**Kick-off memo: 16-litre six-rotor crop-spraying drone**

Farm-machinery dealers want a spraying drone for small growers and contractors. These crews work plots that are too wet, steep or broken up for a tractor. Two people arrive in a pickup, fill up at the field edge, fly short sorties all day and wash the machine down in the evening.

We plan 1,500 drones a year.

What it must do:

- Carry 16 litres of spray liquid and hover with a full tank for 0.15 h (9 minutes) on one charge.
- Deliver at least 4 litres a minute, over a swath at least 4 m wide.
- Hold its height over uneven ground and see obstacles ahead.
- If the radio link is lost, stop spraying and fly home by itself.

Handling:

- No more than 30 kg ready to fly with the tank empty, so that two people can lift it.
- No more than 2.8 m across the turning rotors, to take off from a farm track.
- Folded, it must stand in a space 1.25 m wide and 1.1 m long on the load bed. One person folds and opens it without tools.
- The tank is filled through the usual 50 mm hose nozzle.
- The battery is changed without tools.

Ground and weather:

- A landing at 0.5 m/s with a full tank must bend nothing.
- Folded and empty, it must stand on a 10 degree slope.
- It works in its own spray: pesticide, fertiliser, sun and mud. Rotor electronics, pumps and sensors exposed to the spray must hold IP65.

Processes and suppliers are open. Come back with a layout, the load cases behind it, and a plain list of what is met, what is missed and what still needs a test.

# The design

**Loads that follow from the brief**

Sixteen litres weigh 16 kg. I budget 23.5 kg for the drone with its battery. An aluminium frame may bring that nearer 26 kg by estimate, so I size for 42 kg at take-off, or 412 N. Steering a loaded drone in gusts needs about twice its weight in thrust. Six rotors at 140 N give 840 N, a ratio of 2.0.

The worst arm load is therefore 140 N at the end of the longest arm. For landing I take three times the loaded weight, 1.24 kN over both skids, an assumption that a drop test must confirm.

**A tank that stands through the frame**

A tank hung wholly under the frame is simpler. Its upper part holds about 4 litres, though, and moving that into the belly, about 346 by 123 mm near its bottom, would cost some 90 mm of leg. So the tank passes up through the frame, with the battery behind it. Two keys slide under a ledge of the tank's head and carry the 157 N of liquid; four brackets hold the head down.

The tank is rotation-moulded HDPE, 2.8 mm thick, which resists the chemicals and needs only a modest mould at 1,500 a year. The filler has a 77 mm bore. Its basket narrows to 57 mm inside, so a 50 mm nozzle goes in.

**Two thin plates in place of one thick one**

The side motors stand 865 mm from the centreline, so full thrust puts 140 N × 0.865 m = 121 N m into the frame. Two 1.9 mm plates of 7075, 60 mm apart, carry this as a couple of 121 / 0.0619 = 1.96 kN. A single 3.8 mm plate of the same mass would be about 800 times less stiff in bending. Box rails keep the plates apart, and a tube round each rail bolt takes its squeeze. The gap also houses the power board and the cables.

**Folding six arms into 1.25 by 1.1 m**

Folding the arms down fails at once: the side motor sits 655 mm from its hinge, and the hinge is only about 585 mm above the floor. So the arms swing sideways. The front pair folds back by 127 degrees and the side pair by 70. The rear pair folds forward by 122 degrees and has to cross the other four. Its hinges lean 15 degrees, which lifts the folded motor by 490 × sin 122° × sin 15° = 108 mm.

Each hinge has one short pin above and one below, so the leads cross the axis between them. A threaded sleeve, M48 × 2, screws over the fork's two noses and against its shoulder, and takes out the play. Seven turns free it by hand. A sprung plunger locks the folded arm.

**Arms to be tuned to either side of the rotors' speed**

The tubes are carbon, 40 mm outside and 37 inside. At the end of the side arm's socket the bending is 140 N × 0.539 m = 75 N m, over 1,683 mm³: 45 MPa. The hose's way out, a 20 mm hole 250 mm from the motor, weakens the side tube locally and needs a bending test.

Stiffness decides the lay-up. The rotors turn at 33 to 46 Hz in the hover, slowest with the tank empty: 2,600 × √(38.4 / 67) = 1,970 rpm. A woven side tube gives 42 N/mm at its end; with 1.2 kg there it rings just under 30 Hz, below the band. The front tube is 35 mm shorter and comes to about 33 Hz by the same sum, at the band's lower edge, so before the shake test it needs a softer lay-up: about 50 GPa would bring it to 29 Hz. The short rear arms get high-modulus tube to hold them above the band, near 55 Hz by estimate on a fixed root.

**Rotors without gears**

A 736 mm propeller lifts 67 N for 2.6 N m at 2,600 rpm. An outer-rotor motor gives that directly; a gearbox would add wear and a seal in the spray. With a full tank the side and rear rotors carry 73 N each and need 2.87 N m against a rating of 2.9. Full thrust takes 5.5 N m, and the controller's 58 A at 0.095 N m/A gives just that.

The shaft runs in two sealed 12 × 24 × 6 bearings, with 31 mm between their centres. A circlip and shim pass the lift to the lower one. Each blade pulls 1.7 kN on a 6 mm shoulder bolt held on both sides: 1,700 / (2 × 28.3) = 30 MPa. The nylon eye carries 1,700 / 97 = 18 MPa before notches and fatigue, which must be worked out and spin-tested. The blades fold back for transport.

**Spraying**

Pressure nozzles tie droplet size to flow. Spinning discs set it by speed, so I hang four under the front and side pods. Two diaphragm pumps of 2.5 litres a minute feed them, and draw from the tank through a strainer and a flow meter.

**Legs and skids**

Tube legs of 25 × 1.2 mm are welded to 25 × 2 mm skids on a 677 mm track. Two braces tie the front legs to a cradle under the tank. The drain cock stays 115 mm above the floor.

**Processes for 1,500 a year**

- Roots, pods and leg sockets are investment-cast A356, because each joins a hollow to faces that are machined afterwards.
- Plates are laser-cut. Rails are sawn.
- Pod covers, atomiser stalks and blades are injection-moulded in glass-filled nylon, with draft. Narrow flutes core the blades' thick roots.
- The canopy is one vacuum-formed ASA shell with routed openings.
- The propeller hub is die-cast, and its foot and holes are machined in one set-up.

**Power, leads and hoses**

Hovering full takes 4,900 W, or 113 A at 43.2 V. The pack holds 21 Ah and gives 225 A steadily, 400 A for 5 s. Each rotor has its own 80 A fuse and plug. Both battery leads run side by side through the right rail, so that their fields largely cancel at the compasses.

Power and signal leads run inside the arms. The side hoses share the tubes; the front hoses hang free.

If the radio is lost, pumps and discs stop while the rotors run on. Only a guarded kill switch cuts the drives in flight.

**Assembly and service**

The lower plate takes the power board, pumps, battery bay, roots and rails; the upper plate closes it. The tank rises through the frame from below, then come legs, braces and avionics. Arms are finished on the bench, pinned in, and plugged in through a hatch. The canopy lifts off once the filler cap, the battery's latch plunger and five screws are out; four screws open a pod. The battery lifts out once its plunger is pulled.

**Check against the brief**

- 16 litres: met; about 17 to the brim by estimate.
- Hover time: 907 Wh × 0.8 / 4,900 W = 0.148 h down to a fifth of the charge, a hair short of 0.15. Met only by drawing on that reserve; to be tested. The resin still needed for IP65 adds about 0.45 kg, which raises the power to about 4,980 W and cuts this to 0.146 h. Keeping the reserve takes a pack of 0.15 × 4,980 / (0.8 × 43.2) = 21.6 Ah, or about 22 Ah with the added cells' own weight.
- Flow: met by the pumps' rating, 5 litres a minute together.
- Swath of 4 m: to be tested. The outer discs are only about 1.7 m apart, and the downwash must spread the rest.
- Height holding, obstacles, return home: radars and failsafe are fitted; to be tested.
- 30 kg: met by estimate at 23.5 kg, and still met at 26.
- 2.8 m: met; 2.45 m from side to side and about 2.54 m from corner to corner.
- Folded space: met, about 1.10 by 0.99 m, without tools.
- 50 mm nozzle and battery change: met.
- Landing at 0.5 m/s: by estimate up to 86 MPa beside the welds, where 105 is allowed. To be tested; the gear may bend from about 0.5 × 105 / 86 = 0.6 m/s. Touching down on one skid first is still to be worked out.
- 10 degree slope: the centre of mass lies about 200 mm inside the rear feet by estimate; some 600 mm up, it needs 600 × tan 10° = 106 mm. To be tested.
- IP65: intended for the pods and bought units; to be tested. The orders for radars, camera, flow meter, battery and the bought electronics under the canopy must still name it. The motor windings are open and only varnished. The power board is lacquered under a canopy that merely sheds spray. Both miss IP65 as they stand: before release the windings and the board must be potted in resin and the board's plugs sealed, and all must pass the water-jet and dust tests. The model still has neither the resin nor the sealed plugs. Still to be worked out are a sealed 60 A plug that passes through the arm's root, and a way to change a blown fuse on a potted board. Each winding takes about 31 cm³ of filled resin, or 50 g by estimate. The board, 104 by 112 mm and covered 8 mm deep, takes about 93 cm³, or 0.15 kg. With the 0.3 kg for all six windings, that brings the side and rear motors to 2.87 × 42.45 / 42 = 2.90 N m, the whole of their rating of 2.9, and the resin shuts the gaps between the coils to the cooling air. A test must show that these motors still stay cool in a full hover.
- Pesticide, fertiliser and sun: not shown beyond the tank. The EPDM cap gasket swells in oil-based sprays and must become FKM; the other plastics and rubbers need soak and sunlight tests.
- 1,500 a year: the processes suit it; tooling is not costed.

Three weak spots remain. The front tubes still need their softer lay-up. The side and rear motors hover full within about 1% of their rating, because the loaded centre of mass lies some 54 mm behind the rotors' centre. Weight must move forward, or these motors need a larger stator. And once the frame's own give is counted, the rear arms may ring sideways near 35 and 46 Hz, inside the rotors' band and at its edge. Their roots and the frame must be stiffened, and the first shake test must look there.

design.py (build123d, millimetres) builds the pieces and their assembly, and ends with product, the parts list, where each made piece names the folder of its shop programs. Its other words: bodies: what moves as one, the first standing still; joins: how the copies of a body hold; joints: a tree, each at 0 in the pose drawn; stops: copies that meet at the end of a range; cables: drawn only; order: each copy with the way it comes from, and how far; show: about six seconds of the product at work; carries: the load of its use; yearly: how many are made in a year; spec: the ratings, loads, sizes and flows of such a product; drives: what moves each axis; tools: tool points with their payload; balances: it walks, flies, swims or balances. Part 1 of 5:

FILE: design.py
"""Six-rotor crop-spraying drone, 16 litres: folding arms, direct-drive rotors, two pumps, four spinning-disc atomisers."""

import functools
import math

from build123d import *


# ---------------------------------------------------------------- frame (origin on the centreline, level with the arm roots)
DECK_Z = 582  # arm roots over the floor
GAP = 60  # between the frame plates
PLATE = 1.9
HALF = GAP / 2
TOP = HALF + PLATE
RAIL_W, RAIL_R, END_RAIL_WALL, SIDE_RAIL_WALL, LEG_RAIL_WALL = 30, 0.5, 1.2, 1.5, 2.5  # the short leg rails take a hard landing alone
SPACER_D, SPACER_BORE, SPACER_HOLE = 8, 5.5, 8.1  # a tube in the rails round each bolt takes its squeeze
RAIL_X, NOSE_RAIL_Y, TAIL_RAIL_Y = 149, -180, 365
SIDE_RAIL_Y, SIDE_RAIL_MITRE = (50, 295), (45, 58)
END_RAIL_L, LEG_RAIL_L = 184, 46
END_BOLT_X = 40
CROSS_RAIL_Y, CROSS_RAIL_W, CROSS_RAIL_L, CROSS_RAIL_WALL, CROSS_BOLT_X = 42, 12, 160, 1.2, 66  # carries the side arms' moment past the hatch
DRIVER_HOLE = 9  # in the upper plate, over each pump screw
KEY_BOLT_Y, TAIL_BOLT_Y = (84, 176), 262
TANK_HOLE_W, TANK_HOLE_Y = 265, (48, 207)
HATCH_W, HATCH_Y = 132, (-62, 24)  # opening over the power plugs
KEY_T, KEY_X = 3.04, (109, 140, 159)  # tank key: inner edge, strip, ears
KEY_EAR = 20
MOULD_DRAFT, ROOT_R = 1, 0.7  # where a rib or wall of a moulding stands on another
CLEAR = {3: 3.4, 4: 4.5, 5: 5.5, 6: 6.6}
PITCH = {3: 0.5, 4: 0.7, 5: 0.8, 6: 1}

# ---------------------------------------------------------------- arms (origin on the fold pin, x along the arm)
FRONT_PIN, FRONT_BEARING, FRONT_REACH = (180, -200), 24, 620
SIDE_ROOT_X, SIDE_RISE, SIDE_REACH = 164, 4, 655
REAR_PIN, REAR_BEARING, REAR_REACH = (182, 402), 139, 490
REAR_ROLL, REAR_STOP_Y = 15, 25  # the rear hinges lean, so that their arms fold forward over the other four
REAR_CANT = 4  # the rear rotors lean the way that helps their torque in yaw
FORK_Y = (-29, 19)  # closed side, open side
FORK_R, WEB_Y, SLOT_H, SLOT_R = 10, -24, 48, 6.5
NECK, SHOULDER, TAIL_END, TAIL_W, TAIL_WALL = 44, 48, 100, 38, 3
TAIL_WINDOW_X, TAIL_WINDOW_H = (-93, -51), 32  # the open lock sleeve dips into it
FORK_END, NOSE_END, NOSE_D, NOSE_W = 33, 43, 59, 28
WEB_SLOT_X, WEB_SLOT_Z, WEB_SLOT_W = (-34, 24), 11, 10
ROOT_SCREWS = [(x, y) for x in (-88, -62) for y in (-11, 11)]
ROOT_DOWEL_X, DOWEL_D, DOWEL_L, DOWEL_SEAT, DOWEL_HOLE = (-91, -58), 5, 8, 4.97, 5.1  # they aim the root and take its shear in each plate
ROOT_BORE, CHEEK_HOLE, CHEEK_HOLE_X, TAIL_HOLE, TAIL_HOLE_X = 28, 20, -25, 18, -75
COWL_SCREW_X = (-25, 5)
PIN_D, PIN_L, PIN_Z, PIN_HEAD, PIN_HEAD_H, PIN_SEAT, BUSH_OD, BUSH_L, BUSH_FLANGE = 10, 20, 30.3, 14, 2, 9.97, 12, 7, 18  # 100 MPa at full thrust
KNUCKLE_D, KNUCKLE_FLAT, KNUCKLE_SLOT, KNUCKLE_SLOT_X, KNUCKLE_SLOT_R = 48, 22.95, 20, 20, 3
KNUCKLE_TAIL, KNUCKLE_LOBE, KNUCKLE_FULL_X, KNUCKLE_BORE, KNUCKLE_BORE_X = 29, 6, 10, 38, 8
FINGER_AT, FINGER_R = 25, 4  # the tail finger that meets the web at the end of a short fold
STOW_R, STOW_HOLE = 17, 5.4  # a plunger under each fork locks the folded arm against 45 N at its pod
PLUNGER_PIN, PLUNGER_STROKE, PLUNGER_THREAD, PLUNGER_PITCH, PLUNGER_THREAD_L = 5, 5, 8, 0.75, 6
PLUNGER_HEX, PLUNGER_HEX_L, PLUNGER_KNOB, PLUNGER_KNOB_H, PLUNGER_EYE = 10, 12, 18, 9, 13
SIDE_FOLD = 70  # the side arms come to lie along the hull, outside the rear hinges
LONG_FOLD, REAR_FOLD = (180 - math.degrees(math.atan2(y, NECK) + math.asin(KNUCKLE_D / 2 / math.hypot(NECK, y))) for y in (FORK_Y[1], REAR_STOP_Y))
RELIEF_X, THREAD_END, SOCKET_D, SOCKET_END, TUBE_START = (46, 49), 74, 45, 116, 52
LOCK_PITCH, LOCK_TRAVEL = 2, 14
SLEEVE_D, SLEEVE_END, SLEEVE_THREAD_X, SLEEVE_RELIEF = 60, 86, (50, 60), 56
COLLAR_D, COLLAR_END, COLLAR_BORE = 64, 53, NOSE_D + 0.1
GRIP_D, GRIP_X = 65, (70, 82)
DRAG_BORE, DRAG_LAND_X, DRAG_GROOVE_X, DRAG_GROOVE_D, DRAG_RING = 54, 77, (79.3, 82), 56.4, 52  # O-ring 52 x 2, greased, squeezed 12% when home
SHROUD_D, SHROUD_WALL, SHROUD_LEAD, SHROUD_RIBS, SHROUD_SCREW_X = 53, 2, 0.8, (-8, 8, 90, 172, 188, 270), 109
TUBE_D, TUBE_WALL, TUBE_CHAMFER, TUBE_PLAY, TUBE_PEG_HOLE, CARBON_DENSITY = 40, 1.5, 0.5, 0.1, 0.2, 1.55
HOSE_EXIT, HOSE_HOLE, HOSE_UNDER, HOSE_SLANT = 250, 20, -42, 55  # where a side hose leaves its tube: distance from the motor, hole, level below, slope
HOSE_BOW = [(-200, 50, -46), (-52, 40, -20), (-30, 37, -56)]  # a front hose at its pod: along the arm, toward the middle, and up
BUMPER_X, BUMPER_D, BUMPER_L, BUMPER_BORE = 290, 46, 16, 38.8
# across each arm: place and size of each lead
LANES = {"rear core": (5, 4, 4.5), "front core": (-5, 4, 4.5), "signal": (-8.5, -2, 3), "spinner": (-6, -7.5, 4), "hose": (6.5, -4.5, 8)}
GROMMET_X, GROMMET_D, GROMMET_T, LEAD_GRIP = -72, 38, 3, 0.9  # holes a tenth smaller than their leads
COWL_Y, COWL_H, COWL_R, COWL_WALL, COWL_X, COWL_TAPER, COWL_EYE, COWL_LEAN = (-42, 32), 73, 14, 2, (-90, 12, 32), 3, 15, 3.5

# ---------------------------------------------------------------- pod and motor (origin where the motor's axis meets the arm's)
POD_D, POD_Z, POD_WALL, POD_DECK = 98, (-25, 26), 1.8, 2.5
POD_SOCKET_D, POD_SOCKET_L, POD_TUBE_END, POD_WAY, POD_WAY_END = 44.4, 135, 66, 38, 41
POD_BAND_D, POD_BANDS = 51, ((-135, -122), (-102, -90))
POD_EAR_X, POD_EAR_Z, POD_EAR_W, POD_EAR_D, POD_SLIT, POD_SLIT_END = (-128, -96), -27, 20, 11, 2, -74
POD_PEG_X, POD_PEG_Z = -112, 28
POD_POSTS = [(30.8 * i, 30.8 * j) for i in (-1, 1) for j in (-1, 1)]
POST_D, POST_TAP = 8, 8
LAMP_PAD, LAMP_X, LAMP_WINDOW, LENS_W, LENS_T, LENS_BACK = 33, 49.5, 26.4, 29, 2, 42
LAMP_BOARD = 25
BOARD_T = 1.6
ESC_D, ESC_Z, ESC_SCREWS = 76, 17, [(4, 32), (4, -32), (-32, 0)]
HEAT_PAD, HEAT_PAD_X, HEAT_PAD_T, HEAT_GAP = (9, 38), 24.5, 1.5, 1.1
PHASE_HOLES = [(33, y) for y in (-10, 0, 10)]
POWER_PAD, SIGNAL_PLUG_X, LAMP_PLUG_X, LAMP_LEAD_Z = (-27, 11), -22, 0, 8
COVER_H, COVER_WALL = 6, 2
FOAM_T, FOAM_SQUEEZED, FOAM_STOP_D, STALK_LEAD_Y = 2, 1.4, 5.4, -4.3
STALK_X, STALK_D, STALK_TOP, STALK_BOLT_Z = -26, 19, -40, -47
FUNNEL_D, FUNNEL_Z, FUNNEL_END = 38, -41, -53
STUB_STEPS = [(46, -45), (41, -52), (28, -62)]  # under each rear pod: diameter and lower end of each ring
BASE_D, BASE_T, BASE_PCD, PILOT_D, PILOT_L, SEAT_D = 54, 6, 44, 30, 2.5, 34
STATOR_D, STATOR_H, STATOR_Z, STATOR_BORE, TEETH, COIL_RISE = 81, 20, 38, 30, 36, 4
RING_D, MAGNET_T, MAGNETS, AIR_GAP = 92, 3, 42, 0.5
POST_TOP, POST_BORE = 63, 21
SHAFT_D, SHAFT_BORE, SHAFT_BORE_L, SHAFT_HEAD, SHAFT_HEAD_H, SHAFT_END = 12, 8, 52, 15, 3, 22.5
BEARING_D, BEARING_W, SHIM_D, SHIM_T = 24, 6, 18, 1  # 6901-2RS
CLIP_T, CLIP_GROOVE, CLIP_SLOT = 1, 11.5, 1.1  # DIN 471
BELL_D, BELL_Z, BELL_RIM_D, BELL_RIM_Z, BELL_BOSS_D, BELL_TOP = 95, (28, 74), 98, 68, 32, 80
BELL_SPOKES, SPOKE_W, WINDOW_R, WINDOW_CORNER = 6, 4, (18, 44.8), 3.5
HUB_PCD, HUB_TAP = 22, 10

# ---------------------------------------------------------------- propeller, 29 inch (hub's origin on the bell's top)
PIVOT_R, HUB_W, HUB_FOOT_D, HUB_FOOT, HUB_BAR, HUB_POST_L, HUB_POST_R = 36, 24, 30, 11, 4, 46, 3
HUB_DRAFT, HUB_POCKET_X, HUB_POCKET_W = 1.5, (13.5, 20), 17
EYE_T, WASHER_T, WASHER_D, HUB_CAP_T, HUB_CAP_D, BOLT_SEAT = 8, 1, 20, 3.04, 33, 6.1
HUB_H = HUB_FOOT + HUB_BAR + EYE_T + 2 * WASHER_T
BLADE_Z = HUB_H - WASHER_T - EYE_T / 2
EYE_D, EYE_NECK, EYE_BORE, EDGE_T = 24, 10, 10, 0.8
BLADE_PIN, BLADE_PIN_L, BLADE_PIN_THREAD, NUT_WASHER_T = 6, 16, 9.5, 1  # a ground shoulder in a bronze bush; the nut sets the blade's friction
# along the blade: place, leading edge, trailing edge, pitch angle, thickness, camber
BLADE_ROWS = [(11, 10.5, -10.5, 0, 7.4, 0), (24, 13, -15, 3, 7.8, 0.2), (44, 21, -31, 14.5, 6, 1.4), (72, 30, -48, 20, 4.5, 3.2), (115, 30, -47, 17.5, 4.1, 3.4),
              (175, 25, -38, 14, 3.5, 3), (240, 18, -28, 12, 2.7, 2.2), (300, 11, -18, 10.5, 2, 1.3), (332, 3, -13, 10, 1.4, 0.6)]
BLADE_FOLD, BLADE_PARK, PARK_SWING = 96, 90, 15  # parked, both blades lie back along the arm; on the long arms swung clear of the rear pods
# narrow flutes core eye and shank from above, along the pull, and leave the tension side whole
FLUTE_W, FLUTE_FLOOR, FLUTE_R, FLUTE_Y, FLUTE_START, FLUTE_ROWS = 1.3, 2.8, 8.5, 2.8, 6.5, 5

# ---------------------------------------------------------------- atomiser (origin on the stalk's axis, level with the arm)
HOOD_D, HOOD_Z, HOOD_RING_D, HOOD_RING_Z, HOOD_WALL = 49, (-108, -119, -155), 56, -130, 2
CUP_Z, CUP_T, CUP_D, CUP_FLAT, CUP_POST_Z, CUP_POST_D, CUP_SCREW_X, CUP_SCREW_L = -140, 2.5, 45, 0.7, -126, 6, 18.5, 25
FEED_Y, FEED_D, FEED_BORE, FEED_Z = 18, 6.6, 4, (-100, -145)
FEED_PLUG_D, FEED_PLUG_L = 4.5, 2  # between a shoulder and the hood
NIPPLE_BORE = (4.2, 3.3)
SPOUT_D, SPOUT_ROOM, SPOUT_MOUTH, SPOUT_Z = 13, 10.2, 8, (-154, -159.5)  # a ring-shaped mouth round the shaft
DISC_D, DISC_DISH, DISC_T, DISC_HUB_D, DISC_HUB_T, DISC_RIBS, DISC_RIB_H = 46, 2, 1.6, 12, 2.4, 18, 1.2
SPIN_D, SPIN_H, SPIN_PILOT, SPIN_SHAFT, SPIN_SHAFT_L, SPIN_STUD, SPIN_STUD_L, SPIN_FLAT, SPIN_HOLES = 28, 22, 10, 6, 21, 4, 9, 0.5, 20

# ---------------------------------------------------------------- canopy
SKIRT_Z, BAND_Z, DRAFT, SKIN, SKIN_R = -17, 50, 3, 2, 6
HULL_BASE = [(0, -205), (100, -205), (174, -120), (174, 200), (102, 350), (0, 350)]  # the tail draws in over the deck, round the battery
HULL_UPPER = [(0, -167, 90), (140, -104, 96), (126, 148, 160), (124, 212, 150), (0, 340, 74)]  # a point on the facet over each side
HULL_ROOF = [(91, -166, 90), HULL_UPPER[1], (110, 100, 165)]  # each shoulder rises from the nose to the top
HULL_CHEEK, HULL_BACK = (156, -40, 86), [(150, 185), (215, 172), HULL_UPPER[4][1:]]
HULL_OVER_SEAT = 4  # the top slopes to both sides with the filler, so far over its seat
SPINE = [(-200, 54), (-166, 98), (-20, 137), (10, 155), (118, 187), (156, 187), (185, 170)]  # y and z of the middle band: nose, roof, riser, hump, crest
SPINE_W, SPINE_BEVEL, CROWN_W, CROWN_FALL = 154, 35, 68, 22
PANEL_W, PANEL_Y, PANEL_RISE = (102, 86), (20, 102), 4
DIMPLE_Y, DIMPLE_L, DIMPLE_R, DIMPLE_DEEP = 48, 42, 36, 6
FILLER_EYE, FILLER_EYE_X, BREATHER_EYE = 114, 65, 52
FRONT_NOTCH_Y, TAIL_NOTCH_Y = -94, 204
BROW_W, BROW_Z, BROW_OUT = 124, 5, 3
TAB_W, TAB_T, TAB_R, TAB_BACK, TAB_DROP, TAB_SCREW_Z, TAB_NUT_HOLE = 14, 1.9, 2, 8, 22, -13, 4.2
DAM_T, DAM_UP, DAM_SQUEEZE, DAM_R = 10, 12, 2.5, 1  # the canopy's seal stands square on the tank's front roof, so far up it
DAM_EDGE = [(26, 23), (34, 25), (41, 28.5), (47, 28.5), (50.5, 25), (76.5, 25), (95, 12.5), (126, 4.5), (134, -7), (137.5, -16),
            (123.5, -16), (118.5, -DAM_SQUEEZE)]  # out along the canopy, back along the tank

# ---------------------------------------------------------------- tank
TANK_WALL, TANK_Y = 2.8, (50, 205)
HEAD_W, HEAD_R, WAIST_W, BELLY_R = 256, 9, 216, 26
WAIST_BLEND = 12  # where the belly hangs on the waist
HEAD_FRONT_Z, RIDGE, HEAD_BACK_Z, HEAD_FLANK = 138, (148, 178), 158, [(128, 122), (116, 153), (40, 178)]  # under the canopy
FILLER_AT, FILLER_TILT, FILLER_SEAT_D, FILLER_HOLE = (67, 177), 18, 106, 82
SUMP_Z, FLOOR_X = -352, (78, 150)  # the floor slopes to the sump as the filler does
BELLY_FLANK = [(120, -62), (161, -110), (173, -165), (173, -290), (FLOOR_X[1], SUMP_Z + (FLOOR_X[1] - FLOOR_X[0]) * math.tan(math.radians(FILLER_TILT))),
               (FLOOR_X[0], SUMP_Z)]
BELLY_SIDE = [(50, -62), (-80, -190), (-80, SUMP_Z), (18, SUMP_Z), (TANK_Y[1], 110)]  # the back wall leaves 16 litres, and 1 more for air
BEAD_UP, BEAD_DEEP, BEAD_FLOOR, BEAD_LEAN, BEAD_R = (110, 210), 15, 14, 35, 6  # across the back wall, so far up it from the floor
BELLY_CORNER = [(140, -80), (173, -40)]
NECK_FLANGE, NECK_FLANGE_T, NECK_THREAD, NECK_PITCH, NECK_H, NECK_BORE, NECK_SPIGOT = 100, 3, 90, 3, 20, 77, 5
CAP_D, CAP_WALL, CAP_SKIRT, CAP_FLUTES, CAP_FLUTE_D, CAP_FLUTE_DEEP, CAP_KNOB, CAP_KNOB_H = 113, 3, 16, 6, 200, 4, 56, 4.5
CAP_SKIN, CAP_RELIEF, CAP_RELIEF_D = 1.7, 5, 90.4  # the lobed skirt and the threaded one are two walls
GASKET_T, GASKET_SQUEEZED, GASKET_BORE, SCREEN_D, SCREEN_RIM, SCREEN_DEPTH = 2, 1.6, 75, 80, 1, 60
BREATHER_AT, BREATHER_SEAT_D, BREATHER_D, BREATHER_H, SUMP_Y = (-92, 173), 46, 42, 25, -20
SENSOR_AT = (-56, 38)  # the level sensor's x, and its distance up the back wall from the floor
BOSS_HOLE, BOSS_FLANGE, BOSS_FLANGE_T, BOSS_SPIGOT, INSERT_HOLE, INSERT_L, BOSS_DEPTH = 14, 22, 2.5, 12, 6, 8, 10
HEAD_BOSS_Z, FLOOR_BOSSES = 58, [(i * 33, y) for i in (-1, 1) for y in (-40, -11)]
BRACKET_T, BRACKET_R, BRACKET_W, BRACKET_END = 1.9, 2, 18, 9
PORT_HOLE, PORT_FLANGE, PORT_FLANGE_T, PORT_SPIGOT, PORT_THREAD, PORT_PITCH = 25, 36, 5, 7, 18, 1.5
SEAL_CORD, SEAL_SEAT_D, SEAL_SEAT = 2, 21.2, 2.6  # O-ring 18 x 2
CRADLE_W, CRADLE_Y, CRADLE_T, CRADLE_TONGUE = 120, (-62, 22), 3.5, (56, 92)
GUARD_Y, GUARD_H, GUARD_T, GUARD_DRAFT, SKIRT_H = (-50, 8), 38, 3, 0.6, 10
LUG_T, LUG_END, LUG_H, LUG_LEAN = 4, 88, 22, 3
SUMP_W, SUMP_H, SUMP_R, SUMP_WALL, DRAIN_D, DRAIN_L = 84, 76, 12, 2, 18, 30
SUMP_EAR_X, SUMP_EAR_D, SUMP_EAR_T, SUMP_BACK_DRAFT, SUMP_NOTCH = 47.5, 10, 3, 3, (18, 24)
SUMP_SCREWS = [(i * SUMP_EAR_X, SUMP_Y + j * 14) for j in (-1, 1) for i in (-1, 1)]
METER_Y, METER, METER_SCREW_X, METER_PORT_X = 72, (50, 36, 26), 18, 14

# ---------------------------------------------------------------- landing gear
LEG_D, LEG_WALL, LEG_X, LEG_Y, LEG_TILT, LEG_SPLAY = 25, 1.2, 181, (-55, 140), 16.5, 15
LEG_START, LEG_STRAIGHT, LEG_BEND_R, LEG_COPE = 22, 80, 100, 6
LEG_BOLT_Y, LEG_PIN, LEG_SOCKET_L, LEG_SOCKET_D, LEG_FLANGE = 14, 56, 76, (42, 31), (-45, 20, 44, 5)
LEG_BOSS_D, LEG_BOSS_H, LEG_GUSSET, LEG_CORE, LEG_SEAT = 16, 15, 7, 22, 25.2  # under 110 MPa when the leg begins to bend
FOOT_D, FOOT_BORE, FOOT_L, FOOT_END, FOOT_TAPER, SKID_VENT = 38, 24.2, 70, 7, 14, 4
SKID_WALL = 2  # its ends overhang the legs' welds
SKID_Y = (-313, 420)  # the rear end lies behind the leg; so long that the folded drone stands on a slope of 10 degrees
LEG_SPAN = (DECK_Z - TOP - FOOT_D / 2) / math.cos(math.radians(LEG_TILT))
LEG_KNEE = (LEG_START + LEG_STRAIGHT + LEG_BEND_R * math.sin(math.radians(LEG_SPLAY)), LEG_BEND_R * (1 - math.cos(math.radians(LEG_SPLAY))))
LEG_LOWER = (LEG_SPAN - LEG_KNEE[0]) / math.cos(math.radians(LEG_SPLAY))
LEG_SPREAD = LEG_KNEE[1] + LEG_LOWER * math.sin(math.radians(LEG_SPLAY))
BRACE_D, BRACE_WALL, BRACE_FLAT, BRACE_EYE, BRACE_UP, BRACE_TOP = 15, 1, 26, 10, 112, (76, -44, -368)
BRACE_VENT = (2, 40)  # drains: size, and place from each bolt
CLAMP_D, CLAMP_H, CLAMP_EAR, CLAMP_BACK_EAR, CLAMP_EAR_T, CLAMP_DRAFT = 33, 26, 31, -21, 4, 3

# ---------------------------------------------------------------- battery, nose, pumps, avionics
BATTERY, BATTERY_R, BATTERY_Y, BATTERY_Z = (130, 95, 270), 8, 270, -138  # 12 cells 256 x 109 x 80 in their case
BAY_T, BAY_R, BAY_W, BAY_L, BAY_FLANGE, BAY_SCREWS = 1.52, 2, 136, 80, 24, (83, 27)
BAY_WINDOW = (50, 20, 10)  # width, margin, corner
PLUG_BODY, PLUG_NOSE, PLUG_KEY, PLUG_SCREW_X = (76, 24, 20), (44, 16, 12), 6, 31
PLUG_FLOAT = 1.5
GUIDE_PLAY, GUIDE_WALL, GUIDE_FIT, GUIDE_FOOT, GUIDE_DRAFT = 0.3, 1.8, 0.2, -70, 0.55
GUIDE_RIM, GUIDE_EAR_T, GUIDE_EAR_W, GUIDE_FUNNEL, GUIDE_SCREW_X = 8, 3, 14, 1.5, 76
LATCH_Z, LATCH_HOLE, LATCH_NUT, NUT_PLAY, MAST_W, MAST_RIB = 116, 5.6, (13, 4), 0.5, (56, 24), 1.6
LEAD_HOLE_AT, RETURN_HOLE_AT, HOSE_HOLE_AT, PUMP_LEAD_AT = (140, 300), (147, 316), (76, 6.5), (44, -120)
MAIN_LEAD_D, MAIN_LEAD_PITCH, MAIN_LEAD_Z = 8, 9, 14  # the battery's pair in the right rail
SUCTION_D, SUCTION_X, SUCTION_CLIP_Y, HOSE_CLIP_T, HOSE_CLIP_EYE = 10, 116, (28, 216), 1.2, 13
NOSE_LEAD_AT, TAIL_LEAD_AT, METER_LEAD_AT, SENSOR_LEAD_AT = (0, -150), (80, 322), (92, 37), (98, 220)
NOSE_W_OUT, NOSE_Y, NOSE_Z, NOSE_SHELF_Z, NOSE_WALL, NOSE_R, NOSE_RECESS = 126, (-230, -170), (-19, -148), -76, 2.2, 6, 8
LEDGE_T, GUSSET_X, GUSSET_H = 3, (20, 51), 22  # under the frame
CAMERA, RADAR, UNIT_SCREW_X = (92, 24, 32), (108, 20, 60), 32
PUMP_AT, PUMP_HEAD, PUMP_OUTER_H, PUMP_NOSE = (97, -146), (60, 60, 76), 46, 18  # each head is deepest beside the nose, and tapers outward and forward
PUMP_AXIS, PUMP_BELL, PUMP_SCREWS = (4, -24), (40, 36), [(-16, -4), (14, 18)]
PUMP_INLET, PUMP_OUTLETS, PUMP_PORT_L = (-6, -55), [(-21, -43), (-21, -63)], 12  # on its back
PDB, PDB_Y, PDB_RISE, PDB_SCREW_X, PDB_SCREW_Y = (104, 112), -22, 10, 44, (-47, 26)
XT60, XT60_Y = (16, 15.5, 8.2), (-32, 10, 42)  # sockets along each long edge of the distribution board
XT60_PLUG, XT60_NOSE, XT60_PITCH, XT60_PIN_X, XT60_HOLE = 9, 7, 7.2, 35.65, 2.7
BATTERY_PAD, BATTERY_HOLE, PUMP_PLUG, PWM_PLUG_Y, DRIVER_PLUG_Y, PLUG_HIGH = (14, 26), 5.5, (12, -40), -8, 6, 7
DAMPER_D, DAMPER_H, DAMPER_STUD, DAMPER_AT, TRAY, TRAY_Y = 10, 10, 10, (30, 27), (76, 68), -108
FLIGHT_BOX, GNSS_D, GNSS_H, GNSS_AT, GNSS_STAND = (72, 42, 18), 48, 16, (46, -156), (22, 8, 26)  # stand: foot, stem, height
PMU_BOX, PMU_AT, DRIVER_BOX, DRIVER_AT = (34, 54, 15), (-96, -80), (36, 50, 13), (96, -80)
HUB_BOX, HUB_AT, RADIO_BOX, RADIO_AT = (40, 58, 15), (-96, -10), (44, 62, 22), (94, -10)
HUB_SOCKETS, HUB_ENDS, DRIVER_SOCKETS = range(-20, 21, 8), (-12, 0, 12), range(-20, 21, 8)

LOW = (Align.CENTER, Align.CENTER, Align.MIN)
HIGH = (Align.CENTER, Align.CENTER, Align.MAX)
BOTH = (-1, 1)


# ================================================================ helpers
def sin(degrees):
    return math.sin(math.radians(degrees))


def cos(degrees):
    return math.cos(math.radians(degrees))


def tan(degrees):
    return math.tan(math.radians(degrees))


def polar(radius, count, start=0):
    return [(radius * cos(start + k * 360 / count), radius * sin(start + k * 360 / count)) for k in range(count)]


def outline(points, plane=Plane.XY, radius=0):
    """A closed sketch through the points, its corners rounded."""
    with BuildSketch(plane) as sketch:
        with BuildLine():
            Polyline(*points, close=True)
        make_face()
        if radius:
            fillet(sketch.vertices(), radius)
    return sketch.sketch


def panel(u, v, plane=Plane.XY, radius=0):
    """A rectangle from u[0] to u[1] and v[0] to v[1]."""
    return outline([(u[0], v[0]), (u[1], v[0]), (u[1], v[1]), (u[0], v[1])], plane, radius)


def about(size, middle=0):
    return middle - size / 2, middle + size / 2


def half_section(profile):
    """Half of a round piece's section, from (radius, height) points, to revolve about z."""
    return outline(profile, Plane.XZ)


def blended(profile, corners, plane=Plane.XZ):
    """The same with some corners rounded: {number of the point: radius}."""
    with BuildSketch(plane) as sketch:
        add(outline(profile))
        for k, radius in corners.items():
            fillet(sketch.vertices().sort_by_distance((*profile[k], 0))[0], radius)
    return sketch.sketch


def long_section(profile):
    """The same from (radius, place) points, to revolve about x."""
    return outline([(x, r) for r, x in profile])


def rod(start, end, diameter, end_diameter=None):
    start, end = Vector(start), Vector(end)
    plane = Plane(start, z_dir=end - start)
    if end_diameter:
        return Solid.make_cone(diameter / 2, end_diameter / 2, (end - start).length, plane)
    return Solid.make_cylinder(diameter / 2, (end - start).length, plane)


def block(x, y, z):
    return Solid.make_box(x[1] - x[0], y[1] - y[0], z[1] - z[0], Plane((x[0], y[0], z[0])))


def blind_hole(mouth, way, diameter, depth):
    """A drilled hole, with the 118 degree point beyond its depth."""
    mouth, way = Vector(mouth), Vector(way).normalized()
    end = mouth + way * depth
    return rod(mouth, end, diameter).fuse(Solid.make_cone(diameter / 2, 0, diameter / 2 / tan(59), Plane(end, z_dir=way)))


def tapped_hole(mouth, way, size, depth):
    """A blind thread, drilled three pitches deeper."""
    return rod(mouth, Vector(mouth) + Vector(way).normalized() * depth, size).fuse(blind_hole(mouth, way, size - PITCH[size], depth + 3 * PITCH[size]))


def facet(a, b, c, inside):
    """The plane through three points, facing away from the point inside."""
    a, b, c = Vector(a), Vector(b), Vector(c)
    normal = (b - a).cross(c - a).normalized()
    return Plane(a, z_dir=normal if normal.dot(a - Vector(inside)) > 0 else -normal)


def paired(planes):
    """The planes and their mirror images in the centre plane."""
    flip = lambda v: Vector(-v.X, v.Y, v.Z)
    return [*planes, *(Plane(flip(p.origin), z_dir=flip(p.z_dir)) for p in planes if abs(p.z_dir.X) > 1e-6)]


def faceted(planes, radius, wall=0):
    """The convex body inside the planes, every edge rounded to the radius; with a wall, the room inside it."""
    with BuildPart() as body:
        Box(1500, 1500, 1500)
        for plane in planes:
            split(bisect_by=plane.offset(-radius), keep=Keep.BOTTOM)
        offset(amount=radius - wall, kind=Kind.ARC)
    return body.part


def spot(place, *point):
    return (place * Pos(*point)).position


def way(place, *direction):
    return spot(place, *direction) - place.position


def facing(point, direction):
    """A place whose z runs along the direction."""
    return Location(Plane(point, z_dir=direction))


# ================================================================ where the arms stand
def stow_place(fold):
    """Where the hole in the knuckle's tail lies when the arm is folded."""
    return -STOW_R * cos(fold), -STOW_R * sin(fold)


class Arm:
    """One arm: its place on the frame, the pose of its propeller, and which way that turns."""

    def __init__(self, station, side, turn, blades=(0, 0)):
        self.station, self.side, self.turn, self.blades = station, side, turn, blades
        self.name = f"{station} {'left' if side < 0 else 'right'}"
        self.reach = {"front": FRONT_REACH, "side": SIDE_REACH, "rear": REAR_REACH}[station]
        self.fold = {"front": LONG_FOLD, "side": SIDE_FOLD, "rear": REAR_FOLD}[station]
        self.ccw = (side < 0) != (station == "side")
        self.sprays = station != "rear"
        self.hand = -side if station == "rear" else side  # it folds anticlockwise (1) or clockwise (-1)
        roll, cant = (side * angle * (station == "rear") for angle in (REAR_ROLL, REAR_CANT))
        if station == "side":
            self.seat = Pos(side * (SIDE_ROOT_X + SHOULDER), 0, DECK_Z) * Rot(0, 0, side * 90 - 90)
            self.pin = self.seat * Pos(-SHOULDER, 0, 0) * Rot(0, -SIDE_RISE, 0) * Pos(SHOULDER, 0, 0)
        else:
            (x, y), bearing = (FRONT_PIN, FRONT_BEARING) if station == "front" else (REAR_PIN, REAR_BEARING)
            self.seat = Pos(side * x, y, DECK_Z) * Rot(0, 0, side * bearing - 90)
            self.pin = self.seat * Rot(-roll, 0, 0)
        self.hinge = self.pin * Rot(180 * (self.hand < 0), 0, 0)  # one that folds the other way is turned over
        self.pod = self.pin * Pos(self.reach, 0, 0) * Rot(roll - cant, 0, 0)
        self.rotor = self.pod * Rot(0, 0, turn)
        self.hub = self.rotor * Pos(0, 0, BELL_TOP)
        self.pivots = [self.hub * Rot(0, 0, 180 * k) * Pos(PIVOT_R, 0, BLADE_Z) for k in (0, 1)]
        self.nipple_turn = 180 * ((side < 0) == (station == "side"))
        self.stalk = self.pod * Pos(STALK_X, 0, 0) * Rot(0, 0, self.nipple_turn)
        self.grommet = self.pin * Pos(self.reach + GROMMET_X, 0, 0) * Rot(0, 0, 180 * (side < 0)) * Rot(0, 90, 0)
        self.stow = self.pin * Pos(*stow_place(self.hand * self.fold), -HALF) * Rot(180, 0, 0)  # z points down, to the plunger's knob
        self.spinner = self.stalk * Pos(0, 0, CUP_Z) * Rot(180, 0, 0)


ARMS = [Arm("front", -1, -25), Arm("front", 1, 29), Arm("side", -1, 75, (-19, 19)), Arm("side", 1, -70, (14, -13)), Arm("rear", -1, 88), Arm("rear", 1, -93)]
SPRAYERS = [arm for arm in ARMS if arm.sprays]
BODY = Pos(0, 0, DECK_Z)
FILLER = Pos(FILLER_AT[0], RIDGE[0], FILLER_AT[1]) * Rot(0, FILLER_TILT, 0)
BREATHER = Pos(BREATHER_AT[0], RIDGE[0], BREATHER_AT[1])
BACK_SLOPE = math.degrees(math.atan2(BELLY_SIDE[4][1] - SUMP_Z, BELLY_SIDE[4][0] - BELLY_SIDE[3][0]))
BACK_WALL = Pos(0, *BELLY_SIDE[3]) * Rot(BACK_SLOPE, 0, 0)  # y runs up the tank's back wall, z into the tank
SENSOR = BACK_WALL * Pos(*SENSOR_AT) * Rot(180, 0, 0)
OUTLET = Pos(0, SUMP_Y, SUMP_Z) * Rot(180, 0, 0)
PORTS = [BREATHER, OUTLET, SENSOR]
BOSSES = [Pos(side * HEAD_W / 2, y, HEAD_BOSS_Z) * Rot(0, side * 90, 0) for side in BOTH for y in KEY_BOLT_Y] + [Pos(*at, SUMP_Z) * Rot(180, 0, 0) for at in FLOOR_BOSSES]
CRADLE_Z = SUMP_Z - PORT_FLANGE_T


def on_frame(arm, x, y):
    """A point of the arm's root, in the frame's plan."""
    point = spot(arm.seat, x, y, 0)
    return point.X, point.Y


def leg_socket_place(side, y):
    """z runs up the leg's axis, x outward."""
    return Pos(side * LEG_X, y, -TOP) * Rot(0, 0, 180 * (side < 0)) * Rot(0, -LEG_TILT, 0)


def leg_place(side, end):
    """The leg splays toward its own y: forward for end 0, back for end 1."""
    return leg_socket_place(side, LEG_Y[end]) * Rot(0, 0, 180 * ((side < 0) == bool(end)))


def leg_point(up):
    """On the leg's axis, so far up from the skid's."""
    return Vector(0, LEG_SPREAD - up * sin(LEG_SPLAY), up * cos(LEG_SPLAY) - LEG_SPAN)


def brace_places(side):
    """The clamp (z up the leg, x toward the tank), and the brace (x along it from its lower eye, z along its bolts), and the brace's length."""
    leg = leg_place(side, 0)
    centre, up = spot(leg, leg_point(BRACE_UP)), way(leg, 0, -sin(LEG_SPLAY), cos(LEG_SPLAY))
    top = Vector(side * BRACE_TOP[0], *BRACE_TOP[1:])
    normal = up.cross(top - centre).normalized()
    inward = normal.cross(up)
    eye = centre + inward * CLAMP_EAR
    return Location(Plane(centre, x_dir=inward, z_dir=up)), Location(Plane(eye, x_dir=top - eye, z_dir=normal)), (top - eye).length


BRACE_L = brace_places(1)[2]
LEG_BOLTS = [(side * RAIL_X, y + k * LEG_BOLT_Y) for side in BOTH for y in LEG_Y for k in BOTH]
KEY_BOLTS = [(side * RAIL_X, y) for side in BOTH for y in KEY_BOLT_Y]
TAIL_BOLTS = [(side * RAIL_X, TAIL_BOLT_Y) for side in BOTH] + [(0, TAIL_RAIL_Y)]
NOSE_BOLTS = [(x, NOSE_RAIL_Y) for x in (0, -END_BOLT_X, END_BOLT_X)]
RADAR_BOLTS = [(side * END_BOLT_X, TAIL_RAIL_Y) for side in BOTH]
CROSS_BOLTS = [(k * CROSS_BOLT_X, CROSS_RAIL_Y) for k in (-1, 0, 1)]
RAIL_BOLTS = LEG_BOLTS + KEY_BOLTS + TAIL_BOLTS + NOSE_BOLTS + RADAR_BOLTS + CROSS_BOLTS
DOWELS = [on_frame(arm, x, 0) for arm in ARMS for x in ROOT_DOWEL_X]
GUIDE_BOLTS = [(side * GUIDE_SCREW_X, BATTERY_Y) for side in BOTH]
MAST_Y = BATTERY_Y + BATTERY[1] / 2 + GUIDE_PLAY  # the face that the battery slides on
CLIP_BOLTS = [(side * (SUCTION_X + HOSE_CLIP_EYE), y) for side in BOTH for y in SUCTION_CLIP_Y]
BAY_BOLTS = [(i * BAY_SCREWS[0], BATTERY_Y + j * BAY_SCREWS[1]) for i in BOTH for j in BOTH]
PDB_BOLTS = [(side * PDB_SCREW_X, PDB_Y + y) for side in BOTH for y in PDB_SCREW_Y]
PUMP_BOLTS = [(side * (PUMP_AT[0] + x), PUMP_AT[1] + y) for side in BOTH for x, y in PUMP_SCREWS]
WIDE_HOLE, SLIM_HOLE = (12, 8), (8, 5)  # grommets in the lower plate: hole and bore
WIDE_WAYS = [RETURN_HOLE_AT, (-HOSE_HOLE_AT[0], HOSE_HOLE_AT[1]), LEAD_HOLE_AT, HOSE_HOLE_AT, NOSE_LEAD_AT]
SLIM_WAYS = [(side * PUMP_LEAD_AT[0], PUMP_LEAD_AT[1]) for side in BOTH] + [(-x, y) for x, y in (TAIL_LEAD_AT, METER_LEAD_AT, SENSOR_LEAD_AT)]
DAMPERS = [(i * DAMPER_AT[0], TRAY_Y + j * DAMPER_AT[1]) for i in BOTH for j in BOTH]
# the canopy's tabs: the bolt that holds each, and the way that it faces
TABS = [(NOSE_BOLTS[0], -90), (LEG_BOLTS[0], 180), (LEG_BOLTS[4], 0), (LEG_BOLTS[3], 180), (LEG_BOLTS[7], 0)]
TAB_PLACES = [Pos(*at, TOP) * Rot(0, 0, turn) for at, turn in TABS]
TAB_FACE = HULL_BASE[2][0] - RAIL_X - SKIN / cos(DRAFT) - (TOP - SKIRT_Z) * tan(DRAFT)  # the cover's inside, level with the tab's foot
TAB_SCREW = Pos(TAB_FACE - TAB_SCREW_Z * tan(DRAFT), 0, TAB_SCREW_Z) * Rot(0, 90 - DRAFT, 0)  # z points out through the cover


# ================================================================ canopy: one faceted shell, from the nose over the tank's head to the battery
def along_y(points, inside):
    return [facet((a[0], 0, a[1]), (b[0], 0, b[1]), (a[0], 1, a[1]), inside) for a, b in zip(points, points[1:])]


def along_x(points, inside):
    return [facet((0, *a), (0, *b), (1, *a), inside) for a, b in zip(points, points[1:])]


def floor_at(z):
    return Plane((0, 0, z), z_dir=(0, 0, -1))


def bevel(a, b, outward, inside, angle=SPINE_BEVEL):
    """The facet that falls away from the edge a to b."""
    return facet(a, b, Vector(a) + Vector(*outward, -tan(angle)), inside)


def hull_planes():
    inside, lean = (0, 50, 20), (BAND_Z - SKIRT_Z) * tan(DRAFT)
    planes, band = [floor_at(SKIRT_Z - 60)], []
    for a, b, upper in zip(HULL_BASE, HULL_BASE[1:], HULL_UPPER):
        inward = Vector(a[1] - b[1], b[0] - a[0]).normalized() * lean
        band.append([Vector(*corner, BAND_Z) + inward for corner in (a, b)])
        planes += [facet((*a, SKIRT_Z), *band[-1], inside), facet(*band[-1], upper, inside)]
    roof = facet(*HULL_ROOF, inside)
    planes += [roof, Plane(HULL_ROOF[0], z_dir=(0, roof.z_dir.Y, roof.z_dir.Z)), facet(band[2][0] + Vector(0, 6, 0), HULL_UPPER[1], HULL_CHEEK, inside)]
    return paired(planes + along_x(HULL_BACK, inside) + [Plane(FILLER).offset(HULL_OVER_SEAT)])


def spine_planes():
    """The middle band of the nose, and that of the hump."""
    edge, low, high = [(SPINE_W / 2, *at) for at in SPINE], (0, -100, 80), (0, 80, 150)
    nose = along_x(SPINE[:3], low) + [bevel(*edge[1:3], (1, 0), low), facet((HULL_BASE[1][0] - 4, *SPINE[0]), edge[1], (HULL_BASE[1][0], SPINE[1][0], SPINE[0][1] + 20), low),
                                      floor_at(SPINE[0][1] - 12), Plane((0, SPINE[0][0] + 1, 0), z_dir=(0, -1, 0)), Plane((0, SPINE[3][0], 0), z_dir=(0, 1, 0))]
    crown = bevel((CROWN_W / 2, 0, SPINE[4][1]), (CROWN_W / 2, *SPINE[4]), (1, 0), high, CROWN_FALL)
    hump = along_x(SPINE[2:], high) + [bevel(*edge[3:5], (1, 0), high), crown, floor_at(SPINE[2][1] - 20), Plane((0, SPINE[6][0], 0), z_dir=(0, 1, 0))]
    return [paired(planes + [Plane((HULL_ROOF[2][0], 0, 0), z_dir=(1, 0, 0))]) for planes in (nose, hump)]


def on_panel(x, y):
    (y0, z0), (y1, z1) = SPINE[3:5]
    return Vector(x, y, z0 + (y - y0) * (z1 - z0) / (y1 - y0) + PANEL_RISE)


def panel_planes():
    """The raised panel on the hump."""
    (front, back), inside = (on_panel(wide / 2, y) for wide, y in zip(PANEL_W, PANEL_Y)), on_panel(0, DIMPLE_Y) - Vector(0, 0, 10)
    top, across = facet(front, back, on_panel(0, 0), inside), Vector(1, 0, 0)
    return paired([top, Plane(top.offset(-24).origin, z_dir=-top.z_dir), bevel(front, back, (1, 0), inside, 50), bevel(front, front - across, (0, -1), inside, 55),
                   bevel(back, back - across, (0, 1), inside, 20)])


def dimple(wall):
    centre = on_panel(0, DIMPLE_Y) + panel_planes()[0].z_dir * (DIMPLE_R - DIMPLE_DEEP)
    with BuildPart() as oval:
        with BuildSketch(Plane.XY.move(Location(centre))):
            SlotCenterToCenter(DIMPLE_L, 2 * (DIMPLE_R + wall))
            split(bisect_by=Plane.XZ, keep=Keep.TOP)
        revolve(axis=Axis(centre, (1, 0, 0)))
    return oval.part


@functools.cache
def hull(wall=0):
    """The canopy's outside, or with its wall the tool that it is formed over; the brow stands over the camera."""
    nose = HULL_BASE[0][1]
    brow = [Plane((0, nose - BROW_OUT, SKIRT_Z), z_dir=(0, -cos(DRAFT), sin(DRAFT))), Plane((BROW_W / 2, nose, SKIRT_Z), z_dir=(cos(30), -sin(30), 0.1)),
            Plane((0, nose, BROW_Z), z_dir=(0, -sin(40), cos(40))), Plane((0, nose + 40, 0), z_dir=(0, 1, 0)), floor_at(SKIRT_Z - 50)]
    with BuildPart() as body:
        for planes in (hull_planes(), *spine_planes(), panel_planes(), paired(brow)):
            add(faceted(planes, SKIN_R, wall))
        add(dimple(wall), mode=Mode.SUBTRACT)
    return body.part


def root_notch(arm):
    """Plan and height of the gap that the canopy leaves round an arm's root."""
    across, high = {"front": ((COWL_Y[0] - 1, COWL_Y[1] + 2), COWL_H / 2 + 2), "side": ((FORK_Y[0] - 1, FORK_Y[1] + 1), TOP + 1)}[arm.station]
    corners = [on_frame(arm, x, arm.side * y) for x, y in ((-125, across[0]), (0, across[0]), (0, across[1]), (-125, across[1]))]
    if arm.station == "front":  # square to the side wall
        corners[2:] = [(arm.side * x, FRONT_NOTCH_Y) for x in (220, 120)]
    return corners, high


def skirt_notches():
    """Round the four front roots, and where the tail lies over the deck."""
    return [*(root_notch(arm) for arm in ARMS[:4]), ([(-200, TAIL_NOTCH_Y), (200, TAIL_NOTCH_Y), (200, 400), (-200, 400)], TOP + 1)]


def roof_openings():
    """For the filler, the breather, and the battery with the mast of its latch."""
    with BuildSketch() as openings:
        for x, size in ((FILLER_EYE_X, FILLER_EYE), (BREATHER_AT[0], BREATHER_EYE)):
            with Locations((x, RIDGE[0])):
                Circle(size / 2)
        add(panel(about(BATTERY[0] + 6), (BATTERY_Y - BATTERY[1] / 2 - 3, MAST_Y + PLUNGER_THREAD_L + 4), radius=8))
    return openings.sketch


def make_canopy():
    with BuildPart() as cover:
        add(hull())
        add(hull(SKIN), mode=Mode.SUBTRACT)
        split(bisect_by=Plane.XY.offset(SKIRT_Z))
        for corners, high in skirt_notches():
            extrude(outline(corners, Plane.XY.offset(high)), 100, dir=(0, 0, -1), mode=Mode.SUBTRACT)
        extrude(roof_openings(), 250, dir=(0, 0, 1), mode=Mode.SUBTRACT)
        for tab in TAB_PLACES:
            add(rod(spot(tab * TAB_SCREW, 0, 0, -2), spot(tab * TAB_SCREW, 0, 0, 6), CLEAR[3]), mode=Mode.SUBTRACT)
    return cover.part


DAM_OUTLINE = DAM_EDGE + [(-x, y) for x, y in DAM_EDGE[::-1]]


def make_canopy_seal():
    """Stuck in the canopy, it presses on the tank ahead of filler and breather, and turns what runs in round them to the flanks, away from the electrics."""
    with BuildPart() as seal:
        extrude(outline(DAM_OUTLINE, radius=DAM_R), DAM_T / 2, both=True)
    return seal.part


def cowl_body(wall=0, past=0):
    """Outside of the cowl, or with its wall the room in it; the cheeks spread by the draft."""
    back, full, front = COWL_X
    def section(x, inset):
        y, z, reach = COWL_Y[0] + inset, COWL_H / 2 - inset, 150
        return outline([(y, -z), (y + reach, -z - reach * tan(1)), (y + reach, z + reach * tan(1)), (y, z)], Plane.YZ.offset(x), COWL_R - inset)
    rows = [(back - past, wall), (full, wall), (front, wall + COWL_TAPER)] + [(front + past, wall + COWL_TAPER)] * bool(past)
    with BuildPart() as body:
        loft([section(*row) for row in rows], ruled=True)
    return body.part


def cowl_ends():
    """It ends just inside the canopy, and short of the lock sleeve; both planes face the hood."""
    edge = Plane((*HULL_BASE[1], 0), z_dir=(HULL_BASE[2][1] - HULL_BASE[1][1], HULL_BASE[1][0] - HULL_BASE[2][0], 0)).offset(-6)
    to_root = (BODY.inverse() * ARMS[1].seat).inverse()
    return [Plane(spot(to_root, edge.origin), z_dir=way(to_root, edge.z_dir)), Plane((COWL_X[2], COWL_Y[1], 0), z_dir=(-cos(COWL_LEAN), sin(COWL_LEAN), 0))]


def make_root_cowl():
    """Hood over a front hinge, open on the side that the arm folds to."""
    with BuildPart() as cowl:
        add(cowl_body(0, 10))
        add(cowl_body(COWL_WALL, 40), mode=Mode.SUBTRACT)
        for plane in (Plane.XZ.offset(-COWL_Y[1]), *cowl_ends()):
            split(bisect_by=plane)
        for x in COWL_SCREW_X:  # sunk screws
            add(rod((x, COWL_Y[0] + 1, 0), (x, FORK_Y[0], 0), 10.8, 10.2))
            add(rod((x, COWL_Y[0], 0), (x, FORK_Y[0], 0), CLEAR[3]), mode=Mode.SUBTRACT)
            add(rod((x, COWL_Y[0], 0), (x, FORK_Y[0] - COWL_WALL, 0), 6.8, 6.4), mode=Mode.SUBTRACT)
        Cylinder(COWL_EYE / 2, 2 * COWL_H, mode=Mode.SUBTRACT)  # the hinge pins' heads stand in it
        with Locations(stow_place(LONG_FOLD)):
            Cylinder(PLUNGER_EYE / 2, 2 * COWL_H, mode=Mode.SUBTRACT)
    return cowl.part


# ================================================================ tank
def seat(diameter, wall):
    """A round boss on the tank, its flat top at z = 0."""
    with BuildPart() as boss:
        with Locations((0, 0, -wall)):
            Cylinder(diameter / 2 - wall, 70, align=HIGH)
        fillet(boss.edges().sort_by(Axis.Z)[-1], 6 - wall)
    return boss.part


def bead(up, wall):
    """A groove that stiffens the back wall against the liquid's weight; its upper flank falls inward, so that it drains and leaves the mould."""
    deep = BEAD_DEEP + wall
    floor = BEAD_FLOOR / 2 + wall * tan(45 - BEAD_LEAN / 2)
    mouth = floor + (deep + BEAD_R) * tan(BEAD_LEAN)
    with BuildPart() as groove:
        section = [(up - mouth, -BEAD_R), (up - floor, deep), (up + floor, deep), (up + mouth, -BEAD_R)]
        extrude(blended(section, dict.fromkeys((1, 2), BEAD_R + wall), Plane.YZ), HEAD_W, both=True)
    return BACK_WALL * groove.part

@functools.cache
def tank_body(wall=0):
    """Head over the frame, waist through it, belly under it; with the wall, the room inside."""
    front, back = TANK_Y
    ledge, mid, low = TOP + KEY_T, (0, 130, 90), (0, 30, -200)
    head = paired(along_y([(0, ledge), (HEAD_W / 2, ledge), *HEAD_FLANK], mid)
                  + along_x([(front, ledge), (front, HEAD_FRONT_Z), RIDGE, (back, HEAD_BACK_Z), (back, ledge)], mid))
    waist = paired(along_y([(0, -110), (WAIST_W / 2, -110), (WAIST_W / 2, 90), (0, 90)], (0, 130, 0))
                   + along_x([(front + 1, 0), (front + 1, 1)], mid) + along_x([(back - 1, 0), (back - 1, 1)], mid))
    waist.append(along_x(BELLY_SIDE[3:], low)[0].offset(-4))
    belly = paired(along_y([(0, BELLY_FLANK[0][1]), *BELLY_FLANK], low) + along_x(BELLY_SIDE, low)
                   + [facet((*BELLY_CORNER[0], 0), (*BELLY_CORNER[1], 0), (*BELLY_CORNER[0], 1), low)])
    with BuildPart() as body:
        add(faceted(head, HEAD_R, wall))
        for part in (FILLER * seat(FILLER_SEAT_D, wall), BREATHER * seat(BREATHER_SEAT_D, wall), faceted(waist, 20, wall)):
            add(part)
            if wall:  # the melt rounds the inner side of each step
                fillet(body.edges(Select.NEW), wall - 0.2)
        add(faceted(belly, BELLY_R, wall))
        fillet(body.edges(Select.NEW), WAIST_BLEND + wall)
        for up in BEAD_UP:
            add(bead(up, wall), mode=Mode.SUBTRACT)
            fillet(body.edges(Select.NEW), BEAD_R - wall)
    return body.part


def make_tank():
    with BuildPart() as tank:
        add(tank_body())
        add(tank_body(TANK_WALL), mode=Mode.SUBTRACT)
        for places, size in (([FILLER], FILLER_HOLE), (PORTS, PORT_HOLE), (BOSSES, BOSS_HOLE)):
            for place in places:
                add(rod(spot(place, 0, 0, 2), spot(place, 0, 0, -TANK_WALL - 2), size), mode=Mode.SUBTRACT)
    return tank.part


# ================================================================ blades
def blade_line(row, share):
    """y and z of the camber line, a share of the chord behind the leading edge."""
    _, lead, trail, angle, _, camber = row
    y = lead + (trail - lead) * share
    return y, y * tan(angle) + camber * (4 * share * (1 - share) - 0.5)


def blade_rows(count=17):
    """The rows at steps that grow towards the blade's tip, so that the loft runs fair."""
    curves = [Edge.make_spline([Vector(row[0], row[k]) for row in BLADE_ROWS], parameters=[row[0] for row in BLADE_ROWS]) for k in range(1, 6)]
    first, last = BLADE_ROWS[0][0], BLADE_ROWS[-1][0]
    places = [first + (last - first) * (k / (count - 1)) ** 1.4 for k in range(count)]
    return [(x, *(curve.geom_adaptor().Value(x).Y() for curve in curves)) for x in places]


def blade_point(row, share, face):
    """On the upper face (1) or the lower (-1)."""
    y, z = blade_line(row, share)
    return Vector(row[0], y, z + face * math.sqrt(share) * (EDGE_T / 2 + (row[4] - 0.6 * EDGE_T) * 1.3 * (1 - share)))


def blade_section(row):
    steps = list(range(7))
    shares = [(k / steps[-1]) ** 2 for k in steps]  # closer at the nose
    upper, lower = ([blade_point(row, share, face) for share in shares] for face in (1, -1))
    return Face(Wire([Edge.make_spline(upper, parameters=steps), Edge.make_spline(lower, parameters=steps), Edge.make_line(upper[-1], lower[-1])]))


def flute_section(y, floor):
    half, flare = FLUTE_W / 2, EYE_T * tan(1)
    return [(y - half, floor), (y + half, floor), (y + half + flare, floor + EYE_T), (y - half - flare, floor + EYE_T)]


def flute(y):
    """Its floor follows the lower face, and rises gently out of the upper one."""
    level, (*rows, last) = FLUTE_FLOOR - EYE_T / 2, blade_rows()[2:FLUTE_ROWS + 1]
    height = lambda row, face: blade_point(row, (row[1] - y) / (row[1] - row[2]), face).Z
    floors = [(0, level)] if abs(y) == FLUTE_R else [(FLUTE_START, EYE_T / 2 + 0.5), (FLUTE_START + 0.3, level)]
    floors += [(EYE_D - 2, level), *((row[0], height(row, -1) + FLUTE_FLOOR) for row in rows), (last[0], height(last, 1) + 0.5)]
    with BuildPart() as groove:
        loft([outline(flute_section(y, z), Plane.YZ.offset(x)) for x, z in floors], ruled=True)
    return groove.part


def flutes():
    """The outer two join behind the bush."""
    with BuildPart() as grooves:
        revolve(outline(flute_section(FLUTE_R, FLUTE_FLOOR - EYE_T / 2), Plane.YZ), Axis.Z, 180)
        for y in (-FLUTE_R, -FLUTE_Y, FLUTE_Y, FLUTE_R):
            add(flute(y))
    return grooves.part


def eye_outline():
    with BuildSketch() as eye:
        with Locations((EYE_NECK / 2, 0)):
            SlotCenterToCenter(EYE_NECK, EYE_D)
    return eye.sketch


@functools.cache
def make_blade_ccw():
    """Turns anticlockwise seen from above. The origin is its pivot. Eye and shank bear 1.7 kN and the flapping."""
    with BuildPart() as blade:
        extrude(eye_outline(), EYE_T / 2, both=True, taper=1)
        loft([blade_section(row) for row in blade_rows()])
        Cylinder(EYE_BORE / 2, 2 * EYE_T, mode=Mode.SUBTRACT)
        add(flutes(), mode=Mode.SUBTRACT)
    return blade.part


def make_blade_cw():
    with BuildPart() as blade:
        add(make_blade_ccw())
        mirror(about=Plane.XZ, mode=Mode.REPLACE)
    return blade.part


# ================================================================ frame
def plate_outline():
    front, rear, edge = ARMS[1], ARMS[5], RAIL_X + RAIL_W / 2
    pad, half = -SHOULDER - 3, TAIL_W / 2
    right = [(END_RAIL_L / 2, NOSE_RAIL_Y - RAIL_W / 2), (110, -172), on_frame(front, pad - 7, FORK_Y[0] - 4), on_frame(front, pad, -half), on_frame(front, pad, half),
             (edge, -118), (edge, -36), (edge - 3, -32), (edge - 3, 22), (edge, 26), (edge, 334), on_frame(rear, pad, -half), on_frame(rear, pad, half),
             (114, TAIL_RAIL_Y + RAIL_W / 2)]
    return outline(right + [(-x, y) for x, y in right[::-1]], radius=2)


def battery_outline(spare=0, z=0):
    return panel(about(BATTERY[0] + 2 * spare), about(BATTERY[1] + 2 * spare), Plane.XY.offset(z), BATTERY_R + spare)


def guide_play(z):
    """Between the battery and its guide, which widens from its foot."""
    return GUIDE_PLAY + (z - GUIDE_FOOT) * tan(GUIDE_DRAFT)


def frame_plate(z, holes, windows):
    """What both plates share: outline, the tank's and the battery's openings, and the bolts that pass through both."""
    shared = [(on_frame(arm, x, y), CLEAR[4]) for arm in ARMS for x, y in ROOT_SCREWS] + [(at, CLEAR[5 if at in LEG_BOLTS else 4]) for at in RAIL_BOLTS]
    shared += [(at, DOWEL_HOLE) for at in DOWELS]
    with BuildPart() as plate:
        with BuildSketch(Plane.XY.offset(z)):
            add(plate_outline())
            add(panel(about(TANK_HOLE_W), TANK_HOLE_Y, radius=8), mode=Mode.SUBTRACT)
            add(battery_outline(guide_play(z + PLATE) + GUIDE_WALL + GUIDE_FIT).moved(Pos(0, BATTERY_Y)), mode=Mode.SUBTRACT)
            for u, v in windows:
                add(panel(u, v, radius=10), mode=Mode.SUBTRACT)
            for at, size in shared + holes:
                with Locations(at):
                    Circle(size / 2, mode=Mode.SUBTRACT)
        extrude(amount=PLATE)
    return plate.part


def make_lower_plate():
    holes = [(at, CLEAR[4]) for at in PUMP_BOLTS + BAY_BOLTS + CLIP_BOLTS] + [(at, CLEAR[3]) for at in PDB_BOLTS]
    holes += [(at, WIDE_HOLE[0]) for at in WIDE_WAYS] + [(at, SLIM_HOLE[0]) for at in SLIM_WAYS]
    return frame_plate(-TOP, holes, [])


def make_upper_plate():
    holes = [(at, CLEAR[4]) for at in DAMPERS + GUIDE_BOLTS] + [(at, DRIVER_HOLE) for at in PUMP_BOLTS]
    return frame_plate(HALF, holes, [(about(HATCH_W), HATCH_Y), ((-124, -86), (222, 296)), ((86, 124), (222, 296))])


def box_rail(length, wall, bolts, mitres=(0, 0), wide=RAIL_W):
    """A box section along y from 0, with upright holes for the spacers."""
    with BuildPart() as rail:
        with BuildSketch(Plane.XZ.offset(RAIL_W)):
            RectangleRounded(wide, GAP, wall + RAIL_R)
            RectangleRounded(wide - 2 * wall, GAP - 2 * wall, RAIL_R, mode=Mode.SUBTRACT)
        extrude(amount=-length - 2 * RAIL_W)
        split(bisect_by=Plane((0, 0, 0), z_dir=(sin(mitres[0]), cos(mitres[0]), 0)))
        split(bisect_by=Plane((0, length, 0), z_dir=(sin(mitres[1]), -cos(mitres[1]), 0)))
        with Locations(*[(0, y, 0) for y in bolts]):
            Cylinder(SPACER_HOLE / 2, 2 * GAP, mode=Mode.SUBTRACT)
    return rail.part


SIDE_RAIL_BOLTS = [y - SIDE_RAIL_Y[0] for y in (*KEY_BOLT_Y, TAIL_BOLT_Y, *about(2 * LEG_BOLT_Y, LEG_Y[1]))]
END_RAIL_BOLTS = [END_RAIL_L / 2 + k * END_BOLT_X for k in (-1, 0, 1)]
LEG_RAIL_BOLTS = about(2 * LEG_BOLT_Y, LEG_RAIL_L / 2)
CROSS_RAIL_BOLTS = [CROSS_RAIL_L / 2 + x for x, _ in CROSS_BOLTS]


def make_side_rail():
    """The mitres let the leads in and out on the inner side."""
    return box_rail(SIDE_RAIL_Y[1] - SIDE_RAIL_Y[0], SIDE_RAIL_WALL, SIDE_RAIL_BOLTS, SIDE_RAIL_MITRE)


def make_end_rail():
    return box_rail(END_RAIL_L, END_RAIL_WALL, END_RAIL_BOLTS)


def make_leg_rail():
    return box_rail(LEG_RAIL_L, LEG_RAIL_WALL, LEG_RAIL_BOLTS)


def make_cross_rail():
    """Keeps both plates flat between the side roots, and walls the distribution board off from the tank's opening."""
    return box_rail(CROSS_RAIL_L, CROSS_RAIL_WALL, CROSS_RAIL_BOLTS, wide=CROSS_RAIL_W)
